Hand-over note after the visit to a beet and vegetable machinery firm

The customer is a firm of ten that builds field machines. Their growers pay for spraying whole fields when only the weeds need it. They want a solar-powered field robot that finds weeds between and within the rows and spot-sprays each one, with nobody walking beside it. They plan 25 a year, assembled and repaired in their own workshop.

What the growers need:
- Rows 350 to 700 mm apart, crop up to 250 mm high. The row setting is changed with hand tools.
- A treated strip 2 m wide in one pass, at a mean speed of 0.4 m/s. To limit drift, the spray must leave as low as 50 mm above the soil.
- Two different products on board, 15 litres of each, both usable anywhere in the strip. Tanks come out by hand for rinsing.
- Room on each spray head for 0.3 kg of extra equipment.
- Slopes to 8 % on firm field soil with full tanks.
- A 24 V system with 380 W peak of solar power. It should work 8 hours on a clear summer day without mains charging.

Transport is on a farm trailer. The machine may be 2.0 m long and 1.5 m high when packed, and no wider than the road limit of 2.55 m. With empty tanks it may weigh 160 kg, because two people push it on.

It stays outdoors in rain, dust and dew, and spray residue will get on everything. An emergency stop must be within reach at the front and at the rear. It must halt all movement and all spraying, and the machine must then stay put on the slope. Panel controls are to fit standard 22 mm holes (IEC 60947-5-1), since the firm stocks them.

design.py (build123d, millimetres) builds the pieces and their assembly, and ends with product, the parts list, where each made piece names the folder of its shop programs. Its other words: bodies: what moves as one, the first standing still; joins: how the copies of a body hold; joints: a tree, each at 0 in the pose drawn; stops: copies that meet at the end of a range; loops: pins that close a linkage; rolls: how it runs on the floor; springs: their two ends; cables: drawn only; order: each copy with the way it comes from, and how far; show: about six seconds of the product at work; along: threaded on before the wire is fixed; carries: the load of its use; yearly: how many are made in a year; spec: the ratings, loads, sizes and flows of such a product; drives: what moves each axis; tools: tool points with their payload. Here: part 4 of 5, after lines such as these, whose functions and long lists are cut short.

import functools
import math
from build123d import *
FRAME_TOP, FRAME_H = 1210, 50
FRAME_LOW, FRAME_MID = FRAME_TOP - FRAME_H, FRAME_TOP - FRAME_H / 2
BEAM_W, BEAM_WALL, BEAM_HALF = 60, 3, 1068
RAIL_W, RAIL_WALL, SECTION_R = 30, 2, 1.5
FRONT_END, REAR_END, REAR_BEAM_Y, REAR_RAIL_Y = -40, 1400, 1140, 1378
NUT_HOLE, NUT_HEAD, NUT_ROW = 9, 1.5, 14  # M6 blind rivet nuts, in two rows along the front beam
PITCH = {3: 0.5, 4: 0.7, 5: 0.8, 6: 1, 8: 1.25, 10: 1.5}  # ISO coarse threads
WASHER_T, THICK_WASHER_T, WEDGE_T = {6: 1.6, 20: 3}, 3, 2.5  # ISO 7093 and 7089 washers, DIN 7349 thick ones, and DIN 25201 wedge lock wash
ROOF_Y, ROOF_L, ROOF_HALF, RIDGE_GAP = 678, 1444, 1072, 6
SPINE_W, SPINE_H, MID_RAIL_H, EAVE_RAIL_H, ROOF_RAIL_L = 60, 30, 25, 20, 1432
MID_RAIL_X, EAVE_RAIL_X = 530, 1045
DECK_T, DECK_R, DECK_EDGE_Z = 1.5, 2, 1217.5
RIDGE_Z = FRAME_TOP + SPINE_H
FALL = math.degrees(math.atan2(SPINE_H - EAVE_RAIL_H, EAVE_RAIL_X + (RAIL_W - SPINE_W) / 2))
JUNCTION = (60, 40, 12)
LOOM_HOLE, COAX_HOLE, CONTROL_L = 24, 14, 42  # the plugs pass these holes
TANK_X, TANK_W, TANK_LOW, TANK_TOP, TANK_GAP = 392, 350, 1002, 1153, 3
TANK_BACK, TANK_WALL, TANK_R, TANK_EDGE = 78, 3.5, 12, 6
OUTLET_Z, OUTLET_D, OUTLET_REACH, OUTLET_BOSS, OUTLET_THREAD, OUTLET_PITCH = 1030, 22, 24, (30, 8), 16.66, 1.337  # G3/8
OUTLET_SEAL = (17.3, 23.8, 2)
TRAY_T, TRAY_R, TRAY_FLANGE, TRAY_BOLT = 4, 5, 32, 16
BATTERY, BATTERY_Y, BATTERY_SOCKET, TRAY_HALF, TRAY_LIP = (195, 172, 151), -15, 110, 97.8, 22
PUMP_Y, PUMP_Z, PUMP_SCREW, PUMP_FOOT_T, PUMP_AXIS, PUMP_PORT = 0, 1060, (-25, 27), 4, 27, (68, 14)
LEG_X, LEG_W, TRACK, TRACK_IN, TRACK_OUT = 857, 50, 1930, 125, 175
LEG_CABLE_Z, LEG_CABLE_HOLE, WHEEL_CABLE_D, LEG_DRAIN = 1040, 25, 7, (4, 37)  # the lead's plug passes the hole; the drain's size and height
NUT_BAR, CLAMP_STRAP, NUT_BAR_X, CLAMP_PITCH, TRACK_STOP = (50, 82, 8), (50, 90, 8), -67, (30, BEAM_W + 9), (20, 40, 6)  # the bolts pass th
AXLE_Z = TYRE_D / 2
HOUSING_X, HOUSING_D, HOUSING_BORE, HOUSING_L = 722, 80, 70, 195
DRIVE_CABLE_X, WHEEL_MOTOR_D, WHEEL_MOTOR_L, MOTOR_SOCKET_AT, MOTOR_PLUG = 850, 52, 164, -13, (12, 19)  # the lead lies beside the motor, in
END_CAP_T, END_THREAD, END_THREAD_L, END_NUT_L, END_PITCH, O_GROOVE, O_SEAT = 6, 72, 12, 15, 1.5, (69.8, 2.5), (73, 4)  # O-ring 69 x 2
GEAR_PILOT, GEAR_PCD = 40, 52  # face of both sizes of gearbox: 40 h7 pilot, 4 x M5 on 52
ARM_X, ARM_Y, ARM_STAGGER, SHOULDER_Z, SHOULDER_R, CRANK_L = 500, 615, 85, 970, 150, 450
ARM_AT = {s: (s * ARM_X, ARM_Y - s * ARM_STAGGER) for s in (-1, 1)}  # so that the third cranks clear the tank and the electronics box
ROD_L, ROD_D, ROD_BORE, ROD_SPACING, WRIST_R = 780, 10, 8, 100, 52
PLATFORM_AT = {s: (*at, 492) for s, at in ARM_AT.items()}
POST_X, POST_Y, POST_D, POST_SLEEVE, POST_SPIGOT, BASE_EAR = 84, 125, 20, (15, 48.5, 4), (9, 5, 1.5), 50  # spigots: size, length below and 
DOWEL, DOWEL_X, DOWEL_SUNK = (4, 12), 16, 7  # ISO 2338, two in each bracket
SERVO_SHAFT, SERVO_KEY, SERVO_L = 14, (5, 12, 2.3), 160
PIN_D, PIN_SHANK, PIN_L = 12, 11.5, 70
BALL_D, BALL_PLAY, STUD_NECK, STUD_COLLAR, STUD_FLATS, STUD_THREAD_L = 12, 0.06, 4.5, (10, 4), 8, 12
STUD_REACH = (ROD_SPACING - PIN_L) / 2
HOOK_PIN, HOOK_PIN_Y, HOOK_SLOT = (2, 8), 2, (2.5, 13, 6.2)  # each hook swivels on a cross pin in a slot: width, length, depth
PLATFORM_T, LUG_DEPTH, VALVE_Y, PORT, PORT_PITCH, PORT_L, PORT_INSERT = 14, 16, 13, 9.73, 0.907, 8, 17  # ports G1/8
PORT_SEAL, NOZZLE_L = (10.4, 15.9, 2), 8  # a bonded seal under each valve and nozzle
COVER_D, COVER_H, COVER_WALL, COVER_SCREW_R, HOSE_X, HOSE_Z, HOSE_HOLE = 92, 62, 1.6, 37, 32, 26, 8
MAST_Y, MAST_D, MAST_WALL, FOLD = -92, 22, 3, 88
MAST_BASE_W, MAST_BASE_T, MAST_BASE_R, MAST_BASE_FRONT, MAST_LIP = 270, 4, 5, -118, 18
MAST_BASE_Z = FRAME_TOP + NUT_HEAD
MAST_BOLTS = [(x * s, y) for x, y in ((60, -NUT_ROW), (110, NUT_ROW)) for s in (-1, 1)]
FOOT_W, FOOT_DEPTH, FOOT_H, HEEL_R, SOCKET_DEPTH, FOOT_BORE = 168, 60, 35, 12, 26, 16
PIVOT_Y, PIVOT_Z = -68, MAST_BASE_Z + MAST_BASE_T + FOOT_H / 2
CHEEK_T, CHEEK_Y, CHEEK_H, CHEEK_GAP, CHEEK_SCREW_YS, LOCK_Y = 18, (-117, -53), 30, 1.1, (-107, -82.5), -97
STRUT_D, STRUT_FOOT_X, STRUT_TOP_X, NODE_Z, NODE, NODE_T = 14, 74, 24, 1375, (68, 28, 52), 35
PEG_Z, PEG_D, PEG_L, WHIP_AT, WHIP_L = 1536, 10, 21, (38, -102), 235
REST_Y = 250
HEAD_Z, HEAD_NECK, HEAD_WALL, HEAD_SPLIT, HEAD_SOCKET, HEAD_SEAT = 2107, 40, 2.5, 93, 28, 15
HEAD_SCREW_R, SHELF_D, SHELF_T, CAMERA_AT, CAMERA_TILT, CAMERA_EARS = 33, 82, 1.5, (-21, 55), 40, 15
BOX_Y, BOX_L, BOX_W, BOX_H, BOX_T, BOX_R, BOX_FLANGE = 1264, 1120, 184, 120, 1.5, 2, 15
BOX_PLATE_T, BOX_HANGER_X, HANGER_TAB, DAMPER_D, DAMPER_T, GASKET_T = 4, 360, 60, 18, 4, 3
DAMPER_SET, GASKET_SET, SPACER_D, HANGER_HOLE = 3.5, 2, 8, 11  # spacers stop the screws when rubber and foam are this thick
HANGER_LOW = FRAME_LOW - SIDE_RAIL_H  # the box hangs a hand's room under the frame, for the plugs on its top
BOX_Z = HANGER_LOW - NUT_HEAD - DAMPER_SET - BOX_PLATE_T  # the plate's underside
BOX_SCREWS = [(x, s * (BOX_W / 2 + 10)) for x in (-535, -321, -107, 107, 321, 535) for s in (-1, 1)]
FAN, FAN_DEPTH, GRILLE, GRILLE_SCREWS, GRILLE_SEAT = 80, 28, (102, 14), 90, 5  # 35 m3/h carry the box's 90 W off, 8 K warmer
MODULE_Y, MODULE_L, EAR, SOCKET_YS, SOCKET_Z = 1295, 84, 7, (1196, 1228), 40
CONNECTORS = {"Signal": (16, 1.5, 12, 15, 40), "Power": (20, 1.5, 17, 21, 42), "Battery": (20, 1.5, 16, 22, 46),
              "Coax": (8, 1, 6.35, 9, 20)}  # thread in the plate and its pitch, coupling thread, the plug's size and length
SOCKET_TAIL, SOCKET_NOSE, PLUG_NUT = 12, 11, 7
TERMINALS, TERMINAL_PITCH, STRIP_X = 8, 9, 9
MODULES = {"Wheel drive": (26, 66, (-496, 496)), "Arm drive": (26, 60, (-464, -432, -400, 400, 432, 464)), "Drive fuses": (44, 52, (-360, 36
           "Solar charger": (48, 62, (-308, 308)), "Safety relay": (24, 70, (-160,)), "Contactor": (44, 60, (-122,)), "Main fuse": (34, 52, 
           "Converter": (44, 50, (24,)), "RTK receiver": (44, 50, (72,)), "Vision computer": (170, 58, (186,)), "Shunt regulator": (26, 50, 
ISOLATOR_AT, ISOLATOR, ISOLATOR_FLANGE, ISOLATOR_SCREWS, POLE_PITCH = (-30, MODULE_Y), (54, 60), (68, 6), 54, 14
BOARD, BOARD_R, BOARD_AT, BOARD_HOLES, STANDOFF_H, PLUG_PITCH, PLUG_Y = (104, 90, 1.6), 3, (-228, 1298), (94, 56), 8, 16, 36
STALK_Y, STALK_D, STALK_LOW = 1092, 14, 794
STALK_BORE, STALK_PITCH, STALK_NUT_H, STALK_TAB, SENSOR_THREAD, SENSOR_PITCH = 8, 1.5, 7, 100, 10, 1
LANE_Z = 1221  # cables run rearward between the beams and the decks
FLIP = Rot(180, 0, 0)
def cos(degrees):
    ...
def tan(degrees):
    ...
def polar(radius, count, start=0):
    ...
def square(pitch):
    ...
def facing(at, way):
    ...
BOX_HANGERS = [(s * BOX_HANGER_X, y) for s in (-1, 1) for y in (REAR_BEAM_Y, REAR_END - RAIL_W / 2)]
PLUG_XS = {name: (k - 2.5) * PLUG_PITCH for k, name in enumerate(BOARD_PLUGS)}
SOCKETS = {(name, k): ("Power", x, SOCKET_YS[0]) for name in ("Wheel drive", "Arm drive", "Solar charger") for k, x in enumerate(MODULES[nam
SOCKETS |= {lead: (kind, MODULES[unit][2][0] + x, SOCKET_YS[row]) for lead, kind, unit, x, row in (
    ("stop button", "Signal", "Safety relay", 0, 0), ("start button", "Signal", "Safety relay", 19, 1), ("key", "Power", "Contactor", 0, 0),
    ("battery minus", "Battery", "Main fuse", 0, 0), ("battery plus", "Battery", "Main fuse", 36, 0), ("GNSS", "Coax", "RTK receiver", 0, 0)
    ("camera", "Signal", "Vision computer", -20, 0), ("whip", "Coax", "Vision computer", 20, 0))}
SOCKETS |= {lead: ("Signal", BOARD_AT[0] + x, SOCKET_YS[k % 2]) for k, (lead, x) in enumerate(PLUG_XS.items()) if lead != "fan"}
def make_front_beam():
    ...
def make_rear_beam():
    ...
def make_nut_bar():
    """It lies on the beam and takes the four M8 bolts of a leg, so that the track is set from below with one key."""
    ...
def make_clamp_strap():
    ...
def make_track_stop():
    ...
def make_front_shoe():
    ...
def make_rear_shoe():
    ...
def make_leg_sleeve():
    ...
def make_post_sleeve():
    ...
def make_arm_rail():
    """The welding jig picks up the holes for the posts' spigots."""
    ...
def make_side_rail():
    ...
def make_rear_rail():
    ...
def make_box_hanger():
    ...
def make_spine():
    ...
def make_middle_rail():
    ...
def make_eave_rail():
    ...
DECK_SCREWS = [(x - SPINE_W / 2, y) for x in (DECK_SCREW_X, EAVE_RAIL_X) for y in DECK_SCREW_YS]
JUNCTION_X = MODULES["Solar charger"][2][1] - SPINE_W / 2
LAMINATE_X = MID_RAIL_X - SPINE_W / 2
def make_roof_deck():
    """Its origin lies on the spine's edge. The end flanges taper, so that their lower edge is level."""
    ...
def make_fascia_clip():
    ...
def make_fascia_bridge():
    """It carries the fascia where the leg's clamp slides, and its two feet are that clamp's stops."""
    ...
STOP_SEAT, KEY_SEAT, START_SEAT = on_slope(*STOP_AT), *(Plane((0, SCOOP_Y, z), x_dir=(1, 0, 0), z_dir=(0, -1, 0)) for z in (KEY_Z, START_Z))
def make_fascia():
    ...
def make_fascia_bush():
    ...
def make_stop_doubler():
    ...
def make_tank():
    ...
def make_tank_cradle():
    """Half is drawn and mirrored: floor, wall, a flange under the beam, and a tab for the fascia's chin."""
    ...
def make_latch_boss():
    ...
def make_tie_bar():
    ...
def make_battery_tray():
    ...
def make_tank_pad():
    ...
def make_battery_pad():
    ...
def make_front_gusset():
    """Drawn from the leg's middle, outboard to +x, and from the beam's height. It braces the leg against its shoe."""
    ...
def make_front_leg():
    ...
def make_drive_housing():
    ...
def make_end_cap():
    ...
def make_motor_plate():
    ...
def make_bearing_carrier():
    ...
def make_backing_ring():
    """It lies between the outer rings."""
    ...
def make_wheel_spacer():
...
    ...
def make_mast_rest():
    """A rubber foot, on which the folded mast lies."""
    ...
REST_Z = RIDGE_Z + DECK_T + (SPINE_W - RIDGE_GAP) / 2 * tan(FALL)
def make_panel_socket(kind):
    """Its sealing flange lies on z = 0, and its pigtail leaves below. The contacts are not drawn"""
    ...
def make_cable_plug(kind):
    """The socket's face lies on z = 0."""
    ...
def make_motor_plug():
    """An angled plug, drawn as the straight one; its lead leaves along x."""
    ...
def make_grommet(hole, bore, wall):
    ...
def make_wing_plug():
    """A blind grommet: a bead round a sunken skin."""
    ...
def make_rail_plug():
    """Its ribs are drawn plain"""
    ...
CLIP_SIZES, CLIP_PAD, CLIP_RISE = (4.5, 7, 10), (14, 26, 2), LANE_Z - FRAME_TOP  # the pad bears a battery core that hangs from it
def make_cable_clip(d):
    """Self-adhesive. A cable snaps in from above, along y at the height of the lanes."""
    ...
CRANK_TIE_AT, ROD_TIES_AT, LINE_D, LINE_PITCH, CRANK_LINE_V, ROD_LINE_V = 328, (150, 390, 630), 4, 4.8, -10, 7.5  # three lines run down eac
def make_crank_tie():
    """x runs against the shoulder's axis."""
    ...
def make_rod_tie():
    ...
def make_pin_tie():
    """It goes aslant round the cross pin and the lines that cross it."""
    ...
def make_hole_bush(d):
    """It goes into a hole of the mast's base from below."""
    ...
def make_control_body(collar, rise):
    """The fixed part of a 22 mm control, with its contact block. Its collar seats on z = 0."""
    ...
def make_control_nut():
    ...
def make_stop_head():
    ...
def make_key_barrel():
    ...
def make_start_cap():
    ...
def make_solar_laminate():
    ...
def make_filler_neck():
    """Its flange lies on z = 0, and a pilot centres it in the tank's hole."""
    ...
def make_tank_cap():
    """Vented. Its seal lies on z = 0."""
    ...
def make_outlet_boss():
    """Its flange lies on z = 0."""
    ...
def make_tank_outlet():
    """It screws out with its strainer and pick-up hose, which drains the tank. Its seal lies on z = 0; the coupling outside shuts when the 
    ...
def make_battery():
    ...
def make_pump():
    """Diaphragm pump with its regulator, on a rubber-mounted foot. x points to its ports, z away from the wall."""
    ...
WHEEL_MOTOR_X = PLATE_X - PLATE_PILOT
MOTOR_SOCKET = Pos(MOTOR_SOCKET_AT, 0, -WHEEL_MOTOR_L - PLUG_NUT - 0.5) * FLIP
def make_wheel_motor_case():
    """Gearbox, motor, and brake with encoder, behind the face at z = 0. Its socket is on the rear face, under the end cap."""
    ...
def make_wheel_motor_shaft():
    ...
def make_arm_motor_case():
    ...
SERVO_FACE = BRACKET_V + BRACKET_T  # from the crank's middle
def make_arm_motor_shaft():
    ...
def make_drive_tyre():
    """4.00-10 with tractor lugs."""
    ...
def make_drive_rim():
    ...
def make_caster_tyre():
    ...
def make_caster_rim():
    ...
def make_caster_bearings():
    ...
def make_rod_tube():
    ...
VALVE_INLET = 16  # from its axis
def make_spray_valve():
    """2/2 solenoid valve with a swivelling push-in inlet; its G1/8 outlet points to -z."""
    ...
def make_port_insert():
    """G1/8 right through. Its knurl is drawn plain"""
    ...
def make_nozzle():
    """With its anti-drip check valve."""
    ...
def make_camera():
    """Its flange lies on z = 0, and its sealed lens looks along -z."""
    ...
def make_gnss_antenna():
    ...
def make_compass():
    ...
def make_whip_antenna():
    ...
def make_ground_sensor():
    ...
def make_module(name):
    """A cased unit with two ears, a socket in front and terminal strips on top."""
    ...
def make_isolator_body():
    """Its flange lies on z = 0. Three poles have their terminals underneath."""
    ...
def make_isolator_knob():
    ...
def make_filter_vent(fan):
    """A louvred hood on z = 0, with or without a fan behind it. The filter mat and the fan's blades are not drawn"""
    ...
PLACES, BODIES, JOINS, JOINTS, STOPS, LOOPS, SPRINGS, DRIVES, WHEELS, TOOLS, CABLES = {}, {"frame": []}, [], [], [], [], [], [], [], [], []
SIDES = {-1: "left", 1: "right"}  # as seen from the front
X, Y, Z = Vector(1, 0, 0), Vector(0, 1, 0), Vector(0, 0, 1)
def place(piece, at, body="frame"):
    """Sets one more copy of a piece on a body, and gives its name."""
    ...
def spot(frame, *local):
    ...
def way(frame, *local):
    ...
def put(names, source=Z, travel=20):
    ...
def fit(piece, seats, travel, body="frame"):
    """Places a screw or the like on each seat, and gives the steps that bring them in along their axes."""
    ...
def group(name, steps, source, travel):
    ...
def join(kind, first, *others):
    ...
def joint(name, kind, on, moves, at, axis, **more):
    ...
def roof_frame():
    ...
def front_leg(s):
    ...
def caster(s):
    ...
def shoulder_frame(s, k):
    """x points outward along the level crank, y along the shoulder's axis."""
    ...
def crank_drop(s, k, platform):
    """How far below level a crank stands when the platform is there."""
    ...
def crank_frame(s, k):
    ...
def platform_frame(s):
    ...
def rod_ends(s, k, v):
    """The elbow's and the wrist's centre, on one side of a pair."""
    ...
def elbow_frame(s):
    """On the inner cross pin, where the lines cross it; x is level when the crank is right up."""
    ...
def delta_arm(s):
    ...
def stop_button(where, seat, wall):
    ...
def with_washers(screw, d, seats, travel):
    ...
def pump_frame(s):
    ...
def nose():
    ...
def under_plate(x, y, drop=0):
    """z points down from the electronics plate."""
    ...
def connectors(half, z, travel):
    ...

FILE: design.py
def electronics():
    top = BOX_Z + BOX_PLATE_T
    switch, vents = Pos(*ISOLATOR_AT, top), [Pos(0, BOX_Y, BOX_FLOOR) * seat for seat in VENT_SEATS]
    joint("isolator", "hinge", "frame", "isolator", switch.position, Z, range=[0, 90])
    bench = [{"put": [place("Box plate", Pos(0, BOX_Y, BOX_Z))]}, *connectors("socket", top, 15),
             put([place("Isolator body", switch), place("Isolator knob", switch, "isolator")], Z, 70),
             *fit("Button screw M4x10", [Pos(x, y, top + ISOLATOR_FLANGE[1]) for x, y in ISOLATOR_BOLTS], 12),
             put([place(name, under_plate(x, MODULE_Y)) for name, (_, _, xs) in MODULES.items() for x in xs], -Z),
             *fit("Button screw M4x6", [under_plate(x, y, 2) for x, y in MODULE_SCREWS], 8), *fit("Standoff", [under_plate(x, y) for x, y in BOARD_POSTS], 8),
             *fit("Controller board", [under_plate(*BOARD_AT, STANDOFF_H)], 10), *fit("Button screw M3x6", [under_plate(x, y, STANDOFF_H + BOARD[2]) for x, y in BOARD_POSTS], 8),
             *fit("Box damper", [Pos(x, y, top + DAMPER_SET - DAMPER_T) for x, y in BOX_HANGERS], 5)]
    cover, gasket = place("Box cover", Pos(0, BOX_Y, BOX_FLOOR)), place("Box gasket", Pos(0, BOX_Y, BOX_FLOOR + BOX_H))
    join("glue", cover, gasket)  # self-adhesive
    lid = [{"put": [cover]}, put(gasket), *fit("Gasket spacer", [Pos(x, BOX_Y + y, BOX_FLOOR + BOX_H) for x, y in BOX_SCREWS], 5), *stop_button("rear", REAR_STOP_SEAT, BOX_T),
           *fit("Filter fan", vents[:1], 35), *fit("Exit filter", vents[1:], 10),
           *fit("Tapping screw 4.2x13", [vent * Pos(x, y, GRILLE_SEAT) for vent in vents for x, y in square(GRILLE_SCREWS)], 25)]
    stalk = [{"put": [place("Sensor stalk", Pos(0, STALK_Y, BOX_Z))]}, *fit("Stalk nut", [Pos(0, STALK_Y, BOX_Z - STALK_NUT_H)], 25)]
    bench += group("stalk", stalk, -Z, 20) + fit("Stalk nut", [Pos(0, STALK_Y, top)], 12)
    return [*group("electronics", bench, -Z, 40), *fit("Box damper", [under_plate(x, y, DAMPER_SET - DAMPER_T) for x, y in BOX_HANGERS], 5),
            *fit("Damper spacer", [facing((x, y, HANGER_LOW - NUT_HEAD), -Z) for x, y in BOX_HANGERS], 15),
            *with_washers("Button screw M6x30", 6, [facing((x, y, BOX_Z - DAMPER_SET), -Z) for x, y in BOX_HANGERS], 35),
            *connectors("plug", top + SOCKET_NOSE, 10), *group("box cover", lid, -Z, 95), *fit("Button screw M4x8", [under_plate(x, BOX_Y + y, GASKET_SET + BOX_T) for x, y in BOX_SCREWS], 10),
            *fit("Ground sensor", [Pos(0, STALK_Y, STALK_LOW) * FLIP], 10)]


HEAD_FRAME = Pos(0, MAST_Y, HEAD_Z)


def mast_head():
    seat, shelf = HEAD_FRAME * CAMERA_SEAT.location, HEAD_FRAME * Pos(0, 0, HEAD_SPLIT)
    plate, compass = place("Antenna shelf", shelf, "mast"), place("Compass", shelf * Pos(0, -27, 0) * FLIP, "mast")
    join("glue", plate, compass)  # self-adhesive
    antenna = [{"put": [plate]}, put(compass, -Z), put(place("GNSS antenna", shelf * Pos(0, 0, SHELF_T), "mast")),
               *fit("Button screw M3x6", [shelf * Pos(x, y) * FLIP for x, y in ANTENNA_SCREWS], 8, "mast")]
    return [{"put": [place("Head cup", HEAD_FRAME, "mast")]}, *fit("Camera", [seat], 20, "mast"),
            *fit("Tapping screw 2.9x9.5", [seat * Pos(k * CAMERA_EARS, 0, 1.5) for k in SIDES], 11, "mast"), *group("antenna", antenna, Z, 15),
            put(place("Head dome", HEAD_FRAME, "mast"), Z, 25), *fit("Tapping screw 2.9x19", [HEAD_FRAME * Pos(x, y, HEAD_SCREW_Z) * FLIP for x, y in HEAD_SCREWS], 70, "mast")]


def mast():
    pivot, foot_top, deck = Pos(0, PIVOT_Y, PIVOT_Z), PIVOT_Z + FOOT_H / 2, MAST_BASE_Z + MAST_BASE_T
    cheeks = [place("Mast cheek", pivot * Plane((s * CHEEK_X, 0, 0), x_dir=Y, z_dir=X).location) for s in SIDES]
    base = [{"put": [place("Mast base", Pos(0, 0, MAST_BASE_Z))]}, put(cheeks),
            *fit("Button screw M5x12", [Pos(s * CHEEK_X, y, MAST_BASE_Z) * FLIP for s in SIDES for y in CHEEK_SCREW_YS], 15)]
    for s, cheek in zip(SIDES, cheeks):
        base += fit("Pivot bush", [pivot * facing((s * (CHEEK_X - CHEEK_T / 2), 0, 0), X * -s).location], 16)
        join("press", cheek, base[-1]["put"][0])
    for piece, at in (("Loom bush", (0, MAST_Y)), ("Coax bush", WHIP_AT)):
        base += fit(piece, [Pos(*at, MAST_BASE_Z) * FLIP], 6)
        join("press", "Mast base-1", f"{piece}-1")  # it snaps in, by barbs that are not drawn
    foot, node = place("Mast foot", pivot, "mast"), place("Mast node", Plane((0, MAST_Y, NODE_Z), x_dir=X, z_dir=-Y), "mast")
    struts = [place("Mast strut", Pos(s * STRUT_FOOT_X, MAST_Y, foot_top) * Rot(0, 0, 90 - 90 * s) * Rot(0, -STRUT_LEAN, 0), "mast") for s in SIDES]
    struts.append(place("Mast sleeve", Pos(0, MAST_Y, foot_top), "mast"))
    join("weld", foot, *struts)
    join("weld", node, *struts)
    pole = [{"put": [foot]}, put(struts), put(node), put(place("Mast tube", Pos(0, MAST_Y, MAST_Z), "mast"), Z, 215),
            *fit("Cone screw M6x8", [facing((0, MAST_Y - MAST_D / 2 - CONE_SCREW_L + (CONE_SEAT - CONE_TIP) / 2, z), -Y) for z in MAST_SCREW_ZS], 15, "mast"),
            *fit("Mast peg", [facing((MAST_D / 2, MAST_Y, PEG_Z), X)], 6, "mast"), *fit("Button screw M4x25", [facing((MAST_D / 2 + PEG_L, MAST_Y, PEG_Z), X)], 28, "mast"),
            *fit("Whip antenna", [Pos(*WHIP_AT, foot_top)], 10, "mast"), *fit("Set screw M6x35", [pivot * Pos(*TRIM_AT, FOOT_H / 2)], 38, "mast"),
            *group("mast head", mast_head(), Z, 35), *fit("Tapping screw 4.2x9.5", [HEAD_FRAME * facing((0, HEAD_SEAT, HEAD_SOCKET / 2), Y).location], 14, "mast")]
    lock = facing((CHEEK_X + CHEEK_T / 2, LOCK_Y, PIVOT_Z - LOCK_DROP), X)
    body, plunger = place("Mast lock body", lock), place("Mast lock plunger", lock, "mast lock")
    joint("mast lock", "slide", "frame", "mast lock", lock.origin, X, range=[0, LOCK_TRAVEL])
    joint("mast fold", "hinge", "frame", "mast", pivot.position, -X, range=[0, FOLD], after={"mast lock": LOCK_TRAVEL}, holds_by=[plunger, foot])
    STOPS.extend([{"joint": "mast fold", "at": 0, "between": [foot, "Mast base-1"]}, {"joint": "mast fold", "at": FOLD, "between": ["Mast tube-1", "Mast rest-1"]}])
    return [*group("mast base", base, Z, 20), *fit("Button screw M6x20", [Pos(x, y, deck) for x, y in MAST_BOLTS], 22), *group("mast", pole, Z, 40),
            *fit("Pivot screw", [pivot * facing((s * FOOT_W / 2, 0, 0), X * s).location for s in SIDES], 35, "mast"), put([body, plunger], X, 30)]


def deck_frame(s):
    return Pos(s * SPINE_W / 2, ROOF_Y, RIDGE_Z) * Rot(0, 0, 90 - 90 * s) * Rot(0, FALL, 0)


def roof():
    steps = []
    for s in SIDES:
        deck, laminate = place("Roof deck", deck_frame(s)), place("Solar laminate", deck_frame(s) * Pos(LAMINATE_X, 0, DECK_T))
        join("glue", deck, laminate)  # polyurethane
        steps += group(f"{SIDES[s]} solar field", [{"put": [deck]}, put(laminate)], Z, 30) + fit("Tapping screw 4.2x9.5", [deck_frame(s) * Pos(x, y, DECK_T) for x, y in DECK_SCREWS], 12)
    return steps + fit("Mast rest", [Pos(0, REST_Y, REST_Z)], 5) + fit("Tapping screw 4.2x13", [Pos(0, REST_Y, REST_Z + 4)], 30)


ORDER = roof_frame()
for side in SIDES:
    ORDER += front_leg(side) + caster(side)
ORDER += nose()
for side in SIDES:
    ORDER += delta_arm(side)
ORDER += electronics() + mast()


# ---------------------------------------------------------------- cables and hoses

BAY_Z, CORRIDOR_Z, HOSE_RUN_Z, HOSE_RUN_X = 1190, 1120, 1090, 370  # across the frame's bays, past the pumps, and out to the arms
BLACK, RED, BLUE, GREY, YELLOW = "black rubber", "red plastic", "blue plastic", "grey plastic", "yellow plastic"
CLIPS, ROOF_CLIPS, CLIP_RAILS = [], [], {"Arm rail-1": ARM_Y - POST_Y, "Arm rail-2": ARM_Y + POST_Y, "Rear beam-1": REAR_BEAM_Y}
VALVE_CLIP_XS, WHEEL_CLIP_AT, WHEEL_CROSS_Y = {-1: (-310, -420), 1: (-180, 20, 220, 420)}, (790, 100), 310  # along the arm rails, under the roof, and under the middle rails


def clip_for(d):
    return f"Cable clip {min(size for size in CLIP_SIZES if size >= d)}"


def clipped(d, host, at, normal, heading, steps=ORDER):
    """Sticks a clip under a piece or on its side, and gives the straight way through it. These clips keep the lines from hanging into the cranks' way."""
    seat = Plane(at, x_dir=heading.cross(normal), z_dir=normal).location
    steps.extend(fit(clip_for(d), [seat], 10))
    join("glue", *steps[-1]["put"], host)  # self-adhesive
    return [spot(seat, 0, k * (3.5 * d + 5), CLIP_RISE) for k in SIDES]


def under_roof(d, x, y, heading=Y):
    s = 1 if x > 0 else -1
    return clipped(d, f"Roof deck-{(s > 0) + 1}", (x, y, RIDGE_Z - (s * x - SPINE_W / 2) * tan(FALL)), way(deck_frame(s), -Z), heading, ROOF_CLIPS)


def cable(d, finish, *route):
    """The route's corners are rounded to 3.5 diameters, and a clip holds it where its lane crosses the frame. A body's name holds for the points after it."""
    body, corners = "frame", []
    for item in route:
        if isinstance(item, str):
            body = item
        else:
            corners.append((body, Vector(item)))
    points = [point for _, point in corners]
    for a, b in zip(points, points[1:]):
        for rail, y in CLIP_RAILS.items():
            if a.Z == b.Z == LANE_Z and min(a.Y, b.Y) + 30 < y < max(a.Y, b.Y) - 30:
                CLIPS.append(place(clip_for(d), Pos(a.X, y, FRAME_TOP)))
                join("glue", rail, CLIPS[-1])  # self-adhesive
    ways = [(b - a).normalized() for a, b in zip(points, points[1:])]
    through = [[corners[0][0], points[0], ways[0]]]
    for (body, point), before, after in zip(corners[1:], ways, ways[1:]):
        reach = max(3.5 * d * tan(before.get_angle(after) / 2), 1.5 * d)
        through += [[body, point - before * reach, before], [body, point + after * reach, after]]
    through.append([corners[-1][0], points[-1], ways[-1]])
    CABLES.append({"d": d, "finish": finish, "through": [[body, list(at), list(heading)] for body, at, heading in through]})


def board_plug(x, y):
    return Vector(BOARD_AT[0] + x, BOARD_AT[1] + y, BOX_Z - STANDOFF_H - BOARD[2] - 6)


def into_box(lead, y):
    """Up into the lane at y, rearward over the beams, and down into its plug on the box."""
    kind, x, plug_y = SOCKETS[lead]
    return [(x, y, LANE_Z), (x, plug_y, LANE_Z), (x, plug_y, BOX_Z + BOX_PLATE_T + SOCKET_NOSE - PLUG_NUT + CONNECTORS[kind][4] - 5)]


def over_cranks(d, lead, y):
    """Through a clip under the roof at y, and on in the lane."""
    return [*under_roof(d, SOCKETS[lead][1], y), *into_box(lead, y + 100)]


def from_nose(d, lead, x, y):
    """Under the front beam at x, and across the first bay at y, ahead of the cranks."""
    return [(x, y, CORRIDOR_Z), (SOCKETS[lead][1], y + 30, BAY_Z), *over_cranks(d, lead, y + 70)]


GOOSE_NECK_FROM, GOOSE_NECK = 70, [(62, 40), (62, 104), (HOSE_X, 104)]  # it gives the lines their slack at the wrist
LINE_TWIST_AT, OVER_PIN, ELBOW_BIGHT = (388, -15, 7), (-14, 52), (40, 24, 45)  # the lines turn flat, cross the pin, and have their slack below the elbow


def down_the_arm(s, line):
    """Past the shoulder's axis, along the inner crank, over its cross pin, down a rod, and in a goose neck onto the cover. Three lines lie side by side."""
    side, h = SIDES[s], LINE_PITCH * line
    shoulder, crank, (elbow, wrist) = shoulder_frame(s, 0), crank_frame(s, 0), rod_ends(s, 0, -1)
    up, across = (elbow - wrist).normalized(), way(shoulder, Y)
    out = across.cross(up).normalized()
    on_rod = lambda back, v, lift: elbow - up * back + across * v + out * (lift + h)
    aslant, over_pin = h * cos(45), [spot(elbow_frame(s), x, -h, (PIN_SHANK + LINE_D) / 2) for x in OVER_PIN]
    return [spot(shoulder, h - 110, CRANK_LINE_V, HOSE_RUN_Z - SHOULDER_Z + h), spot(shoulder, h - 110, CRANK_LINE_V, h), f"{side} crank 1", spot(crank, CRANK_TIE_AT + 10, CRANK_LINE_V, h),
            spot(crank * Pos(LINE_TWIST_AT), 0, -aslant, aslant), *over_pin,
            f"{side} rod 1", on_rod(*ELBOW_BIGHT) - across * h, on_rod(ROD_TIES_AT[0] - 20, ROD_LINE_V, 0), on_rod(ROD_TIES_AT[-1] + 10, ROD_LINE_V, 0),
            f"{side} platform", on_rod(ROD_L - GOOSE_NECK_FROM, ROD_LINE_V + 2, 0), *[spot(platform_frame(s), x, line * VALVE_Y, z) for x, z in GOOSE_NECK]]


for s, side in SIDES.items():
    k = (s > 0) * 1
    # Wheel motor: power, brake and encoder in one cable, from its plug along the motor and up inside the leg, with a bight for the track setting
    plug = Vector(s * (WHEEL_MOTOR_X + MOTOR_SOCKET.position.Z - MOTOR_PLUG[0] / 2), 0, AXLE_Z + MOTOR_SOCKET_AT + MOTOR_PLUG[1] - 5)
    gap, window = AXLE_Z + (HOUSING_BORE + WHEEL_MOTOR_D) / 4, s * (LEG_X + NUT_BAR_X)
    cable(WHEEL_CABLE_D, BLACK, f"{side} front leg", plug, (plug.X, 0, gap), (s * LEG_X, 0, gap), (s * LEG_X, 0, AXLE_Z + 120), (s * (LEG_X + 12), 0, AXLE_Z + 250),
          (s * (LEG_X + 12), 0, LEG_CABLE_Z), (window, 0, LEG_CABLE_Z), (window, 80, LEG_CABLE_Z), "frame",
          (s * LEG_X, WHEEL_CLIP_AT[1], CORRIDOR_Z), *under_roof(WHEEL_CABLE_D, s * WHEEL_CLIP_AT[0], WHEEL_CLIP_AT[1], X * -s),
          *clipped(WHEEL_CABLE_D, f"Middle rail-{k + 1}", (s * MID_RAIL_X, WHEEL_CROSS_Y, FRAME_TOP), -Z, X * -s), *into_box(("Wheel drive", k), 390))
    # Arm motors: power, brake and encoder in one cable each
    rears = sorted((shoulder_frame(s, n) * Pos(0, SERVO_FACE + SERVO_L, 0) for n in range(len(ARM_ANGLES))), key=lambda rear: rear.position.X)
    for n, rear in enumerate(rears):
        lead, bend_at = ("Arm drive", 3 * k + n), spot(rear, 0, 30, 0)
        y = bend_at.Y + math.copysign(60, ARM_Y - bend_at.Y)
        cable(6, BLACK, rear.position, bend_at, (bend_at.X, bend_at.Y, CORRIDOR_Z), (SOCKETS[lead][1], y, FRAME_LOW - 15), *into_box(lead, y))
    junction = spot(deck_frame(s), JUNCTION_X, 0, -6) + Y * JUNCTION[1] / 2
    cable(6, BLACK, junction, junction + Y * 40, *into_box(("Solar charger", k), junction.Y + 120))
    pump, corridor = pump_frame(s), s * (TRAY_HALF + TRAY_T + PUMP_AXIS)
    cable(4, BLACK, (corridor, -48, PUMP_Z + 19), (corridor, -48, CORRIDOR_Z), *from_nose(4, f"{side} pump", corridor, 100 + 10 * s))
    # Valves' lead, along the side of the nearer arm rail
    lead, line = f"{side} valves", down_the_arm(s, 0)
    run = [at for x in VALVE_CLIP_XS[s] for at in clipped(4, f"Arm rail-{2 - k}", (x, ARM_Y - s * (POST_Y - RAIL_W / 2), FRAME_MID), Y * s, X * s)]
    y = run[0].Y
    cable(4, BLACK, *into_box(lead, y)[::-1], (SOCKETS[lead][1], y, FRAME_MID), *run, (line[0].X, y, FRAME_MID), *line,
          spot(platform_frame(s), HOSE_X, 0, 48), spot(platform_frame(s), 3, 0, 48))
    # Pick-up hose on the tank's floor, suction hose, and a pressure hose to each head
    inlet, port, floor = Vector(corridor, PUMP_Y + PUMP_PORT[0] - 7, PUMP_Z), Vector(s * TANK_X, TANK_BACK, OUTLET_Z), TANK_LOW + TANK_WALL + 3.5
    cable(6, BLUE, port - Y * 4, port - Y * 35, (port.X, TANK_BACK - 95, floor), (port.X, TANK_BACK - 130, floor))
    cable(6, BLUE, port + Y * 14, port + Y * 48, (inlet.X + s * 80, TANK_BACK + 40, OUTLET_Z), (inlet.X, TANK_BACK + 40, inlet.Z), inlet)
    for head in SIDES:
        outlet, hose = inlet + Z * PUMP_PORT[1] * (1 if head != s else -1), down_the_arm(head, s)
        y, x = TANK_BACK + 62 + 4 * (2 * s + head), head * (HOSE_RUN_X - 8 * s)
        cable(4, BLACK, outlet, (outlet.X, y, outlet.Z), *under_roof(4, x, y + 20), (x, y + 120, LANE_Z), (x, hose[0].Y + 60 * head, LANE_Z), *hose,
              spot(platform_frame(head), HOSE_X, s * VALVE_Y, HOSE_Z), spot(platform_frame(head), VALVE_INLET - 6, s * VALVE_Y, HOSE_Z))

for lead, finish in (("battery plus", RED), ("battery minus", BLACK)):
    pole = Vector(SOCKETS[lead][1], BATTERY_Y + BATTERY[1] / 2 + 1, TANK_LOW + BATTERY_SOCKET)
    cable(7.5, finish, pole, pole + Y * 45, *over_cranks(7.5, lead, pole.Y + 80))
for d, seat, lead, x, y in ((4, STOP_SEAT, "stop button", -170, 50), (5, KEY_SEAT, "key", -142, 60), (4, START_SEAT, "start button", -156, 70)):
    behind = seat.offset(-CONTROL_L - 22).origin
    cable(d, GREY, seat.offset(-CONTROL_L).origin, behind, (x, behind.Y, behind.Z), (x, -80, CORRIDOR_Z), *from_nose(d, lead, x, y))
cable(4, GREY, (0, STALK_Y, STALK_LOW + 8), (0, STALK_Y, BAY_Z - 4), (SOCKETS["ground sensor"][1], STALK_Y, BAY_Z - 4), *into_box("ground sensor", STALK_Y))


def from_mast(d, lead, x, y, corridor, clip):
    """Out of the foot and through the fascia. A clip under the front beam keeps a bight inside the nose, which is drawn up when the mast folds."""
    return [(x, y, PIVOT_Z), "frame", (x, y, FRAME_LOW + 7 + min(x, 0)), (corridor, y - 30, FRAME_LOW - 4 + min(x, 0)), (corridor, y - 30, CORRIDOR_Z - 70), (corridor + 12, y + 20, CORRIDOR_Z - 70),
            (corridor + 12, y + 20, CORRIDOR_Z), *clipped(d, "Front beam-1", (clip, 0, FRAME_LOW), -Z, Y), *from_nose(d, lead, clip, 65)]


camera = HEAD_FRAME * CAMERA_SEAT.location
knee = spot(camera, 0, 19, 9)
cable(4.5, GREY, "mast", spot(camera, 0, 10, 9), knee, *from_mast(4.5, "camera", 0, knee.Y, 165, 156))
cable(4, BLACK, "mast", *[spot(HEAD_FRAME, *p) for p in ((0, COAX_Y, HEAD_SPLIT + SHELF_T), (0, COAX_Y, 72), (-4.5, 2, 48))], *from_mast(4, "GNSS", -4.5, MAST_Y + 2, 157, 141))
cable(4, BLACK, "mast", (*WHIP_AT, PIVOT_Z + FOOT_H / 2 - 8), *from_mast(4, "whip", *WHIP_AT, 173, 171))
knee = spot(camera, 0, -16, 9)
cable(2, GREY, "mast", (0, knee.Y, HEAD_Z + HEAD_SPLIT - 5), knee, spot(camera, 0, -10, 9))  # the compass is read through the camera's cable


def terminal(name, k, row, strip=0):
    _, height, xs = MODULES[name]
    return Vector(xs[k] + strip * STRIP_X, MODULE_Y + (row - (TERMINALS - 1) / 2) * TERMINAL_PITCH, BOX_Z - height - 1)


def isolator_pole(column, row):
    """The battery's pole lies between the solar fields'; the feeds come to the front row."""
    return Vector(ISOLATOR_AT[0] + column * POLE_PITCH, ISOLATOR_AT[1] + row * POLE_PITCH, BOX_Z - ISOLATOR[1] + 5)


def pigtail(lead):
    return Vector(*SOCKETS[lead][1:], BOX_Z + BOX_PLATE_T - SOCKET_TAIL + 5)


def link(d, finish, a, b, level=0):
    """A jumper inside the box, which hangs at one of four levels."""
    z = BOX_Z - 92 - 7.5 * level
    cable(d, finish, a, (a.X, a.Y, z), (b.X, b.Y, z), b)


# From the sockets to the units
for lead, (kind, x, y) in SOCKETS.items():
    if lead in PLUG_XS:
        plug = board_plug(PLUG_XS[lead], -PLUG_Y)
        cable(4, BLACK, pigtail(lead), (x, y, plug.Z - 35), plug - Z * 35, plug)
    elif lead[0] != "Solar charger" and lead not in ("battery plus", "key", "start button"):
        cable({"Battery": 7.5, "Power": 6}.get(kind, 4), BLACK, pigtail(lead), (x, y, BOX_Z - SOCKET_Z), (x, MODULE_Y - MODULE_L / 2 - 0.5, BOX_Z - SOCKET_Z))
# Each drive has a fused pair of its own; CAN and the stop circuit go from drive to drive
CHAINS = {-1: [("Arm drive", 2), ("Arm drive", 1), ("Arm drive", 0), ("Wheel drive", 0)], 1: [("Arm drive", 3), ("Arm drive", 4), ("Arm drive", 5), ("Wheel drive", 1)]}
for s, chain in CHAINS.items():
    for n, drive in enumerate(chain):
        link(6 if drive[0] == "Wheel drive" else 4.4, RED, terminal("Drive fuses", s > 0, n, s), terminal(*drive, n))
        for finish, row in ((GREY, 4 + n % 2), (YELLOW, 6 + n % 2)) if n else ():
            link(3.5, finish, terminal(*chain[n - 1], row), terminal(*drive, row))
# The battery and both solar fields reach the bus through the isolator
link(7.5, RED, pigtail("battery plus"), isolator_pole(0, -1))
link(7.5, RED, isolator_pole(0, 1), terminal("Main fuse", 0, 1, 1))
for s, charger_in, charger_out, fuse_row, levels in ((-1, 3, 5, 2, (1, 3)), (1, 0, 6, 7, (3, 2))):
    link(5, BLACK, pigtail(("Solar charger", s > 0)), isolator_pole(s, -1), 1)
    link(5, BLACK, isolator_pole(s, 1), terminal("Solar charger", s > 0, charger_in), levels[0])
    link(5, BLACK, terminal("Solar charger", s > 0, charger_out), terminal("Main fuse", 0, fuse_row, s), levels[1])
# Drive bus: plus through the contactor, and minus from the main bar, to each side's fuse block
link(7.5, RED, terminal("Main fuse", 0, 0, 1), terminal("Contactor", 0, 3, -1))
for s, plus_row, bar_row, minus_row, level in ((-1, 2, 6, 6, 1), (1, 4, 7, 5, 3)):
    link(6, RED, terminal("Contactor", 0, 1, s), terminal("Drive fuses", s > 0, plus_row, -s), 2)
    link(6, BLACK, terminal("Main fuse", 0, bar_row, -1), terminal("Drive fuses", s > 0, minus_row, -s), level)
link(4.4, RED, terminal("Drive fuses", 1, 7, 1), terminal("Shunt regulator", 0, 5), 2)
# Key rail and 12 V
link(5, GREY, pigtail("key"), terminal("Main fuse", 0, 3, 1), 3)
link(4, BLACK, terminal("Main fuse", 0, 4, 1), terminal("Converter", 0, 0), 3)
link(4, BLACK, terminal("Main fuse", 0, 5, -1), terminal("Safety relay", 0, 4))
link(3.5, BLACK, terminal("Converter", 0, 5), terminal("RTK receiver", 0, 5), 3)
link(4, BLACK, terminal("Converter", 0, 1), terminal("Vision computer", 0, 7), 1)
# Stop circuit: reset, contactor, pumps and valves, torque off and brakes
link(4, GREY, pigtail("start button"), terminal("Safety relay", 0, 0), 3)
link(3.5, YELLOW, terminal("Safety relay", 0, 2), terminal("Contactor", 0, 0, -1))
link(4, YELLOW, terminal("Safety relay", 0, 5), board_plug(PLUG_PITCH, PLUG_Y))
link(3.5, YELLOW, terminal("Safety relay", 0, 1), terminal(*CHAINS[-1][0], 6))
link(3.5, YELLOW, terminal("Safety relay", 0, 3), terminal(*CHAINS[1][0], 6), 2)
# Position and CAN
link(3.5, GREY, terminal("RTK receiver", 0, 7), terminal("Vision computer", 0, 5))
link(3.5, GREY, terminal(*CHAINS[1][0], 4), terminal("Vision computer", 0, 0), 2)
link(3.5, GREY, terminal("Vision computer", 0, 1), board_plug(0, PLUG_Y), 3)
link(3.5, GREY, board_plug(-PLUG_PITCH, PLUG_Y), terminal(*CHAINS[-1][0], 4), 3)
# The cover's fan and stop button
plug, fan = board_plug(PLUG_XS["fan"], -PLUG_Y), spot(Pos(0, BOX_Y, BOX_FLOOR) * VENT_SEATS[0], FAN / 2 - 6, 0, -FAN_DEPTH)
cable(3, BLACK, plug, (plug.X, plug.Y, fan.Z), (plug.X, SOCKET_YS[1] - 14, fan.Z), (fan.X + 45, SOCKET_YS[1] - 14, fan.Z), fan + X * 15, fan)
behind, relay = REAR_STOP_SEAT.offset(-20).origin - X * 7.5, terminal("Safety relay", 0, 7)
cable(3.5, GREY, behind, (relay.X + 40, behind.Y, behind.Z), (relay.X, relay.Y, behind.Z), relay)
ORDER += [put(CLIPS)] + roof() + ROOF_CLIPS


def copies(piece, shape):
    return [at * shape for at in PLACES[piece]]


if __name__ == "__main__":
    assembly = Compound(children=[
        *copies("Front beam", make_front_beam()),  # Front beam
        *copies("Rear beam", make_rear_beam()),  # Rear beam
        *copies("Nut bar", make_nut_bar()),  # Nut bar
        *copies("Clamp strap", make_clamp_strap()),  # Clamp strap
        *copies("Track stop", make_track_stop()),  # Track stop
        *copies("Front shoe", make_front_shoe()),  # Front shoe
        *copies("Rear shoe", make_rear_shoe()),  # Rear shoe
        *copies("Leg sleeve", make_leg_sleeve()),  # Leg sleeve
        *copies("Post sleeve", make_post_sleeve()),  # Post sleeve
        *copies("Arm rail", make_arm_rail()),  # Arm rail
        *copies("Side rail", make_side_rail()),  # Side rail
        *copies("Rear rail", make_rear_rail()),  # Rear rail
        *copies("Box hanger", make_box_hanger()),  # Box hanger
        *copies("Spine", make_spine()),  # Spine
        *copies("Middle rail", make_middle_rail()),  # Middle rail
        *copies("Eave rail", make_eave_rail()),  # Eave rail
        *copies("Fascia clip", make_fascia_clip()),  # Fascia clip
        *copies("Fascia bridge", make_fascia_bridge()),  # Fascia bridge
        *copies("Roof deck", make_roof_deck()),  # Roof deck
        *copies("Fascia", make_fascia()),  # Fascia
        *copies("Fascia bush", make_fascia_bush()),  # Fascia bush
        *copies("Stop doubler", make_stop_doubler()),  # Stop doubler
        *copies("Tank", make_tank()),  # Tank
        *copies("Tank cradle", make_tank_cradle()),  # Tank cradle
        *copies("Latch boss", make_latch_boss()),  # Latch boss
        *copies("Tank pad", make_tank_pad()),  # Tank pad
        *copies("Tie bar", make_tie_bar()),  # Tie bar
        *copies("Battery tray", make_battery_tray()),  # Battery tray
        *copies("Battery pad", make_battery_pad()),  # Battery pad
        *copies("Tank top pad", make_battery_pad()),  # Tank top pad
        *copies("Front gusset", make_front_gusset()),  # Front gusset
        *copies("Front leg", make_front_leg()),  # Front leg
        *copies("Drive housing", make_drive_housing()),  # Drive housing
        *copies("End cap", make_end_cap()),  # End cap
        *copies("Motor plate", make_motor_plate()),  # Motor plate
        *copies("Bearing carrier", make_bearing_carrier()),  # Bearing carrier
        *copies("Backing ring", make_backing_ring()),  # Backing ring
        *copies("Wheel spacer", make_wheel_spacer()),  # Wheel spacer
        *copies("Wheel shaft", make_wheel_shaft()),  # Wheel shaft
        *copies("Wheel hub", make_wheel_hub()),  # Wheel hub
        *copies("Rear gusset", make_rear_gusset()),  # Rear gusset
        *copies("Swivel housing", make_swivel_housing()),  # Swivel housing
        *copies("Seal retainer", make_seal_retainer()),  # Seal retainer
        *copies("Caster stem", make_caster_stem()),  # Caster stem
        *copies("Stem spacer", make_stem_spacer()),  # Stem spacer
        *copies("Bearing spacer", make_bearing_spacer()),  # Bearing spacer
        *copies("Rain cap", make_rain_cap()),  # Rain cap
        *copies("Caster leg", make_caster_leg()),  # Caster leg
        *copies("Caster fork", make_caster_fork()),  # Caster fork
        *copies("Fork end", make_fork_end()),  # Fork end
        *copies("Caster axle", make_caster_axle()),  # Caster axle
        *copies("Axle spacer", make_axle_spacer()),  # Axle spacer
        *copies("Arm base", make_arm_base()),  # Arm base
        *copies("Arm post", make_arm_post()),  # Arm post
        *copies("Motor bracket", make_motor_bracket()),  # Motor bracket
        *copies("Crank", make_crank()),  # Crank
        *copies("Cross pin", make_cross_pin()),  # Cross pin
        *copies("Ball stud", make_ball_stud()),  # Ball stud
        *copies("Ball cup", make_ball_cup()),  # Ball cup
        *copies("Rod spring", make_rod_spring()),  # Rod spring
        *copies("Platform", make_platform()),  # Platform
        *copies("Valve cover", make_valve_cover()),  # Valve cover
        *copies("Mast base", make_mast_base()),  # Mast base
        *copies("Mast cheek", make_mast_cheek()),  # Mast cheek

        *copies("Mast foot", make_mast_foot()),  # Mast foot
        *copies("Mast strut", make_mast_strut()),  # Mast strut
        *copies("Mast sleeve", make_mast_sleeve()),  # Mast sleeve
        *copies("Mast node", make_mast_node()),  # Mast node
        *copies("Mast tube", make_mast_tube()),  # Mast tube
        *copies("Mast peg", make_mast_peg()),  # Mast peg
        *copies("Head cup", make_head_cup()),  # Head cup
        *copies("Head dome", make_head_dome()),  # Head dome
        *copies("Antenna shelf", make_antenna_shelf()),  # Antenna shelf
        *copies("Box plate", make_box_plate()),  # Box plate
        *copies("Box cover", make_box_cover()),  # Box cover
        *copies("Box gasket", make_box_gasket()),  # Box gasket
        *copies("Box damper", make_box_damper()),  # Box damper
        *copies("Controller board", make_controller_board()),  # Controller board
        *copies("Sensor stalk", make_sensor_stalk()),  # Sensor stalk
        *copies("Hub washer", make_hub_washer()),  # Hub washer
        *copies("Rivet nut", make_rivet_nut()),  # Rivet nut
        *copies("Large washer M6", make_washer(6.4, 18, WASHER_T[6])),  # Large washer M6
        *copies("Thick washer M6", make_washer(6.4, 17, THICK_WASHER_T)),  # Thick washer M6
        *copies("Wedge washer", make_washer(8.7, 13.5, WEDGE_T)),  # Wedge washer
        *copies("Wedge washer M10", make_washer(10.7, 16.6, WEDGE_T)),  # Wedge washer M10
        *copies("Washer M20", make_washer(21, 37, WASHER_T[20])),  # Washer M20
        *copies("Dowel", make_pin(*DOWEL)),  # Dowel
        *copies("Hook pin", make_pin(*HOOK_PIN)),  # Hook pin
        *copies("Port seal", make_washer(*PORT_SEAL)),  # Port seal
        *copies("Outlet seal", make_washer(*OUTLET_SEAL)),  # Outlet seal
        *copies("Rail plug", make_rail_plug()),  # Rail plug
        *copies("Wing plug", make_wing_plug()),  # Wing plug
        *copies("Stalk nut", make_stalk_nut()),  # Stalk nut
        *copies("Gasket spacer", make_washer(4.3, SPACER_D, GASKET_SET)),  # Gasket spacer
        *copies("Damper spacer", make_washer(6.2, SPACER_D, BOX_PLATE_T + 2 * DAMPER_SET)),  # Damper spacer
        *copies("Port insert", make_port_insert()),  # Port insert
        *copies("Cable clip 4.5", make_cable_clip(4.5)),  # Cable clip 4.5
        *copies("Cable clip 7", make_cable_clip(7)),  # Cable clip 7
        *copies("Cable clip 10", make_cable_clip(10)),  # Cable clip 10
        *copies("Crank tie", make_crank_tie()),  # Crank tie
        *copies("Pin tie", make_pin_tie()),  # Pin tie
        *copies("Rod tie", make_rod_tie()),  # Rod tie
        *copies("Standoff", make_standoff()),  # Standoff
        *copies("Shaft seal", make_shaft_seal()),  # Shaft seal
        *copies("Hub key", make_hub_key()),  # Hub key
        *copies("Pivot bush", make_pivot_bush()),  # Pivot bush
        *copies("Pivot screw", make_pivot_screw()),  # Pivot screw
        *copies("Mast lock body", make_lock_body()),  # Mast lock body
        *copies("Mast lock plunger", make_lock_plunger()),  # Mast lock plunger
        *copies("Tank latch body", make_latch_body()),  # Tank latch body
        *copies("Tank latch plunger", make_latch_plunger()),  # Tank latch plunger
        *copies("Mast rest", make_mast_rest()),  # Mast rest
        *copies("Signal socket", make_panel_socket("Signal")),  # Signal socket
        *copies("Signal plug", make_cable_plug("Signal")),  # Signal plug
        *copies("Power socket", make_panel_socket("Power")),  # Power socket
        *copies("Power plug", make_cable_plug("Power")),  # Power plug
        *copies("Battery socket", make_panel_socket("Battery")),  # Battery socket
        *copies("Battery plug", make_cable_plug("Battery")),  # Battery plug
        *copies("Coax socket", make_panel_socket("Coax")),  # Coax socket
        *copies("Coax plug", make_cable_plug("Coax")),  # Coax plug
        *copies("Motor plug", make_motor_plug()),  # Motor plug
        *copies("Loom bush", make_hole_bush(LOOM_HOLE)),  # Loom bush
        *copies("Coax bush", make_hole_bush(COAX_HOLE)),  # Coax bush
        *copies("Grommet", make_grommet(LEG_CABLE_HOLE, WHEEL_CABLE_D, BEAM_WALL)),  # Grommet
        *copies("Hose grommet", make_grommet(HOSE_HOLE, LINE_D, 2 * COVER_WALL)),  # Hose grommet
        *copies("Stop button body", make_control_body(29.5, 11)),  # Stop button body
        *copies("Stop button head", make_stop_head()),  # Stop button head
        *copies("Key switch body", make_control_body(38, 7)),  # Key switch body
        *copies("Key switch barrel", make_key_barrel()),  # Key switch barrel
        *copies("Start button body", make_control_body(36, 6)),  # Start button body
        *copies("Start button cap", make_start_cap()),  # Start button cap
        *copies("Control nut", make_control_nut()),  # Control nut
        *copies("Solar laminate", make_solar_laminate()),  # Solar laminate
        *copies("Filler neck", make_filler_neck()),  # Filler neck
        *copies("Tank cap", make_tank_cap()),  # Tank cap
        *copies("Outlet boss", make_outlet_boss()),  # Outlet boss
        *copies("Tank outlet", make_tank_outlet()),  # Tank outlet
        *copies("Battery", make_battery()),  # Battery
        *copies("Pump", make_pump()),  # Pump
        *copies("Wheel motor case", make_wheel_motor_case()),  # Wheel motor case
        *copies("Wheel motor shaft", make_wheel_motor_shaft()),  # Wheel motor shaft
        *copies("Arm motor case", make_arm_motor_case()),  # Arm motor case
        *copies("Arm motor shaft", make_arm_motor_shaft()),  # Arm motor shaft
        *copies("Drive tyre", make_drive_tyre()),  # Drive tyre
        *copies("Drive rim", make_drive_rim()),  # Drive rim
        *copies("Caster tyre", make_caster_tyre()),  # Caster tyre
        *copies("Caster rim", make_caster_rim()),  # Caster rim
        *copies("Caster bearings", make_caster_bearings()),  # Caster bearings
        *copies("Rod tube", make_rod_tube()),  # Rod tube
        *copies("Spray valve", make_spray_valve()),  # Spray valve
        *copies("Nozzle", make_nozzle()),  # Nozzle
        *copies("Camera", make_camera()),  # Camera
        *copies("GNSS antenna", make_gnss_antenna()),  # GNSS antenna
        *copies("Compass", make_compass()),  # Compass
        *copies("Whip antenna", make_whip_antenna()),  # Whip antenna
        *copies("Ground sensor", make_ground_sensor()),  # Ground sensor
        *copies("Wheel drive", make_module("Wheel drive")),  # Wheel drive
        *copies("Arm drive", make_module("Arm drive")),  # Arm drive
        *copies("Solar charger", make_module("Solar charger")),  # Solar charger
        *copies("Safety relay", make_module("Safety relay")),  # Safety relay
        *copies("Contactor", make_module("Contactor")),  # Contactor
        *copies("Main fuse", make_module("Main fuse")),  # Main fuse
        *copies("Converter", make_module("Converter")),  # Converter
        *copies("RTK receiver", make_module("RTK receiver")),  # RTK receiver
        *copies("Vision computer", make_module("Vision computer")),  # Vision computer
        *copies("Drive fuses", make_module("Drive fuses")),  # Drive fuses
        *copies("Shunt regulator", make_module("Shunt regulator")),  # Shunt regulator
        *copies("Isolator body", make_isolator_body()),  # Isolator body
        *copies("Isolator knob", make_isolator_knob()),  # Isolator knob
        *copies("Filter fan", make_filter_vent(True)),  # Filter fan
        *copies("Exit filter", make_filter_vent(False)),  # Exit filter
        *copies("Screw M5x16", make_cap_screw(5, 16)),  # Screw M5x16
        *copies("Screw M5x20", make_cap_screw(5, 20)),  # Screw M5x20
        *copies("Screw M5x25", make_cap_screw(5, 25)),  # Screw M5x25
        *copies("Screw M6x16", make_cap_screw(6, 16)),  # Screw M6x16
        *copies("Screw M6x20", make_cap_screw(6, 20)),  # Screw M6x20
        *copies("Screw M6x25", make_cap_screw(6, 25)),  # Screw M6x25
        *copies("Screw M6x65", make_cap_screw(6, 65)),  # Screw M6x65
        *copies("Screw M8x80", make_cap_screw(8, 80)),  # Screw M8x80
        *copies("Screw M8x90", make_cap_screw(8, 90)),  # Screw M8x90
        *copies("Screw M8x120", make_cap_screw(8, 120)),  # Screw M8x120
        *copies("Button screw M3x6", make_button_screw(3, 6)),  # Button screw M3x6
        *copies("Button screw M4x6", make_button_screw(4, 6)),  # Button screw M4x6
        *copies("Button screw M4x8", make_button_screw(4, 8)),  # Button screw M4x8
        *copies("Button screw M4x10", make_button_screw(4, 10)),  # Button screw M4x10
        *copies("Button screw M4x25", make_button_screw(4, 25)),  # Button screw M4x25
        *copies("Button screw M5x12", make_button_screw(5, 12)),  # Button screw M5x12
        *copies("Button screw M6x20", make_button_screw(6, 20)),  # Button screw M6x20
        *copies("Button screw M6x30", make_button_screw(6, 30)),  # Button screw M6x30
        *copies("Button screw M8x40", make_button_screw(8, 40)),  # Button screw M8x40
        *copies("Tapping screw 2.9x9.5", make_tapping_screw(2.9, 9.5)),  # Tapping screw 2.9x9.5
        *copies("Tapping screw 2.9x19", make_tapping_screw(2.9, 19)),  # Tapping screw 2.9x19
        *copies("Tapping screw 2.9x25", make_tapping_screw(2.9, 25)),  # Tapping screw 2.9x25
        *copies("Tapping screw 4.2x9.5", make_tapping_screw(4.2, 9.5)),  # Tapping screw 4.2x9.5
        *copies("Tapping screw 4.2x13", make_tapping_screw(4.2, 13)),  # Tapping screw 4.2x13
        *copies("Countersunk screw M5x16", make_countersunk_screw(5, 16)),  # Countersunk screw M5x16
        *copies("Bolt M10x16", make_hexagon_bolt(10, 16)),  # Bolt M10x16
        *copies("Bolt M10x25", make_hexagon_bolt(10, 25)),  # Bolt M10x25
        *copies("Cone screw M6x8", make_cone_screw()),  # Cone screw M6x8
        *copies("Set screw M6x35", make_set_screw(6, 35)),  # Set screw M6x35
        *copies("Nut M8", make_lock_nut(8)),  # Nut M8
        *copies("Nut M20", make_lock_nut(20)),  # Nut M20
        *copies("Bearing inner ring", make_bearing_inner_ring()),  # Bearing inner ring
        *copies("Bearing outer ring", make_bearing_outer_ring()),  # Bearing outer ring
        *copies("O-ring", make_o_ring(69)),  # O-ring
        *copies("Cap O-ring", make_o_ring(40)),  # Cap O-ring
    ])


def thread(male, d, pitch, z0, z1, frame=Pos()):
    return {"male": male, "d": d, "pitch": pitch, "from": list(spot(frame, 0, 0, z0)), "to": list(spot(frame, 0, 0, z1))}


def made(folder, material, finish, **more):
    return {"folder": folder, "material": material, "finish": finish, **more}


def bought(name, material, finish, grams, **more):
    return {"bought": name, "material": material, "finish": finish, "grams": grams, **more}


def connector(kind, half, grams):
    d, pitch, coupling, _, _ = CONNECTORS[kind]
    name = {"Signal": "circular M12, coded, IP67, 4 A", "Power": "circular M17 with power and signal contacts, coded, IP67, 20 A",
            "Battery": "single pole, coded, IP67, 120 A", "Coax": "coaxial SMA, sealed"}[kind]
    fine = 0.7 if kind == "Coax" else 1
    threads = [thread(True, d, pitch, 0, -SOCKET_TAIL), thread(True, coupling, fine, SOCKET_NOSE, SOCKET_NOSE - PLUG_NUT)] if "socket" in half else [thread(False, coupling, fine, -PLUG_NUT, 0)]
    return bought(f"{half}, {name}", "brass", "nickel" if "socket" in half else "black plastic", grams, threads=threads)


def aim(left, right):
    """The shoulders' angles that bring both platforms to these places: sideways and rearward from the arm's middle, and height."""
    return {f"{SIDES[s]} shoulder {k + 1}": round(crank_drop(s, k, (ARM_AT[s][0] + x, ARM_AT[s][1] + y, z)) - crank_drop(s, k, PLATFORM_AT[s]), 1)
            for s, (x, y, z) in zip(SIDES, (left, right)) for k in range(len(ARM_ANGLES))}


GEARBOX_THREADS = [thread(False, 5, PITCH[5], 0, -10, Pos(x, y)) for x, y in polar(GEAR_PCD / 2, 4, 45)]
CONTROL_THREAD, PORT_THREAD = [thread(True, 22, 1.5, -0.5, -14)], [thread(True, PORT, PORT_PITCH, 0, -PORT_L)]
HOME = [(0, 0, PLATFORM_AT[s][2]) for s in SIDES]
EDGE, SPRAY_Z = ARM_X, 100  # each arm sprays from the robot's middle to the wheel track, 80 above the soil
WEEDS = [((-200, -120, SPRAY_Z), (-120, -60, 380)), ((-EDGE, 0, SPRAY_Z), (-EDGE, 0, SPRAY_Z)), ((60, 0, 380), (-30, 100, 380)), ((EDGE, 0, SPRAY_Z), (EDGE, 0, SPRAY_Z)),
         ((200, 80, 340), (220, -100, SPRAY_Z)), HOME]

product = {
    "name": "Solar weeding robot with two delta arms",
    "yearly": 25,
    "pieces": {
        "Front beam": made("front_beam", "aluminium 6061-T6", "black paint"),
        "Rear beam": made("rear_beam", "aluminium 6061-T6", "black paint"),
        "Nut bar": made("nut_bar", "structural steel S355", "zinc steel"),
        "Clamp strap": made("clamp_strap", "structural steel S355", "zinc steel"),
        "Track stop": made("track_stop", "aluminium 6061-T6", "black paint"),
        "Front shoe": made("front_shoe", "aluminium 6061-T6", "black paint"),
        "Rear shoe": made("rear_shoe", "aluminium 6061-T6", "#1f6b2a paint"),
        "Leg sleeve": made("leg_sleeve", "aluminium 6061-T6", "aluminium"),
        "Post sleeve": made("post_sleeve", "aluminium 6061-T6", "aluminium"),
        "Arm rail": made("arm_rail", "aluminium 6061-T6", "black paint"),
        "Side rail": made("side_rail", "aluminium 6061-T6", "black paint"),
        "Rear rail": made("rear_rail", "aluminium 6061-T6", "black paint"),
        "Box hanger": made("box_hanger", "aluminium 6061-T6", "black paint"),
        "Spine": made("spine", "aluminium 6061-T6", "black paint"),
        "Middle rail": made("middle_rail", "aluminium 6061-T6", "black paint"),
        "Eave rail": made("eave_rail", "aluminium 6061-T6", "black paint"),
        "Fascia clip": made("fascia_clip", "aluminium 5052-H32", "black paint"),
        "Fascia bridge": made("fascia_bridge", "aluminium 5052-H32", "black paint"),
        "Roof deck": made("roof_deck", "aluminium 5052-H32", "black paint"),
        "Fascia": made("fascia", "ASA", "black plastic"),
        "Fascia bush": made("fascia_bush", "aluminium 7075-T6", "black anodised"),
        "Stop doubler": made("stop_doubler", "aluminium 5052-H32", "aluminium"),
        "Tank": made("tank", "HDPE", "black plastic"),
        "Tank cradle": made("tank_cradle", "aluminium 5052-H32", "black paint"),
        "Latch boss": made("latch_boss", "aluminium 6061-T6", "black paint"),
        "Tank pad": made("tank_pad", "foam", "dark grey foam"),
        "Tie bar": made("tie_bar", "aluminium 6061-T6", "aluminium"),
        "Battery tray": made("battery_tray", "aluminium 5052-H32", "black paint"),
        "Battery pad": made("battery_pad", "foam", "dark grey foam"),
        "Tank top pad": made("battery_pad", "foam", "black foam"),
        "Front gusset": made("front_gusset", "aluminium 6061-T6", "#1f6b2a paint"),
        "Front leg": made("front_leg", "aluminium 6061-T6", "black paint"),
        "Drive housing": made("drive_housing", "aluminium 6061-T6", "black paint", threads=[thread(False, END_THREAD, END_PITCH, O_SEAT[1], END_NUT_L)]),
        "End cap": made("end_cap", "acetal (POM)", "black plastic", threads=[thread(True, END_THREAD, END_PITCH, O_GROOVE[1], END_THREAD_L)]),
        "Motor plate": made("motor_plate", "aluminium 6061-T6", "aluminium"),
        "Bearing carrier": made("bearing_carrier", "aluminium 6061-T6", "aluminium"),
        "Backing ring": made("backing_ring", "aluminium 6061-T6", "aluminium"),
        "Wheel spacer": made("wheel_spacer", "stainless steel 303", "stainless steel"),
        "Wheel shaft": made("wheel_shaft", "steel C45", "blackened steel"),
        "Wheel hub": made("wheel_hub", "stainless steel 303", "stainless steel"),
        "Rear gusset": made("rear_gusset", "aluminium 6061-T6", "#1f6b2a paint"),
        "Swivel housing": made("swivel_housing", "aluminium 6061-T6", "aluminium"),
        "Seal retainer": made("seal_retainer", "aluminium 6061-T6", "aluminium"),
        "Caster stem": made("caster_stem", "structural steel S355", "black paint"),
        "Stem spacer": made("stem_spacer", "stainless steel 303", "stainless steel"),
        "Bearing spacer": made("bearing_spacer", "aluminium 6061-T6", "aluminium"),
        "Rain cap": made("rain_cap", "acetal (POM)", "black plastic"),
        "Caster leg": made("caster_leg", "structural steel S355", "black paint"),
        "Caster fork": made("caster_fork", "structural steel S355", "black paint"),
        "Fork end": made("fork_end", "mild steel S235", "black paint"),
        "Caster axle": made("caster_axle", "stainless steel 303", "stainless steel"),
        "Axle spacer": made("axle_spacer", "aluminium 6061-T6", "aluminium"),
        "Arm base": made("arm_base", "aluminium 6061-T6", "black paint"),
        "Arm post": made("arm_post", "aluminium 6061-T6", "aluminium"),
        "Motor bracket": made("motor_bracket", "aluminium 6061-T6", "aluminium"),
        "Crank": made("crank", "aluminium 6061-T6", "black anodised"),
        "Cross pin": made("cross_pin", "aluminium 7075-T6", "aluminium", threads=[thread(False, 5, PITCH[5], s * PIN_L / 2, s * (PIN_L / 2 - STUD_THREAD_L - 2)) for s in SIDES]),
        "Ball stud": made("ball_stud", "stainless steel 303", "stainless steel", threads=[thread(True, 5, PITCH[5], -STUD_REACH - STUD_RELIEF[1], -STUD_REACH - STUD_THREAD_L)]),
        "Ball cup": made("ball_cup", "PET", "black plastic"),  # it takes epoxy, and creeps little under the springs
        "Rod spring": made("rod_spring", "stainless steel 304", "stainless steel"),
        "Platform": made("platform", "acetal (POM)", "black plastic", threads=[thread(False, 5, PITCH[5], 0, -STUD_THREAD_L - 2, seat) for seat in PLATFORM_STUDS]
                         + [thread(False, 5, PITCH[5], -PLATFORM_T / 2, PLATFORM_T / 2, Pos(x, y)) for x, y in EXTRA_HOLES]),
        "Valve cover": made("valve_cover", "ASA", "black plastic"),
        "Mast base": made("mast_base", "structural steel S355", "black paint"),
        "Mast cheek": made("mast_cheek", "aluminium 6061-T6", "black anodised"),
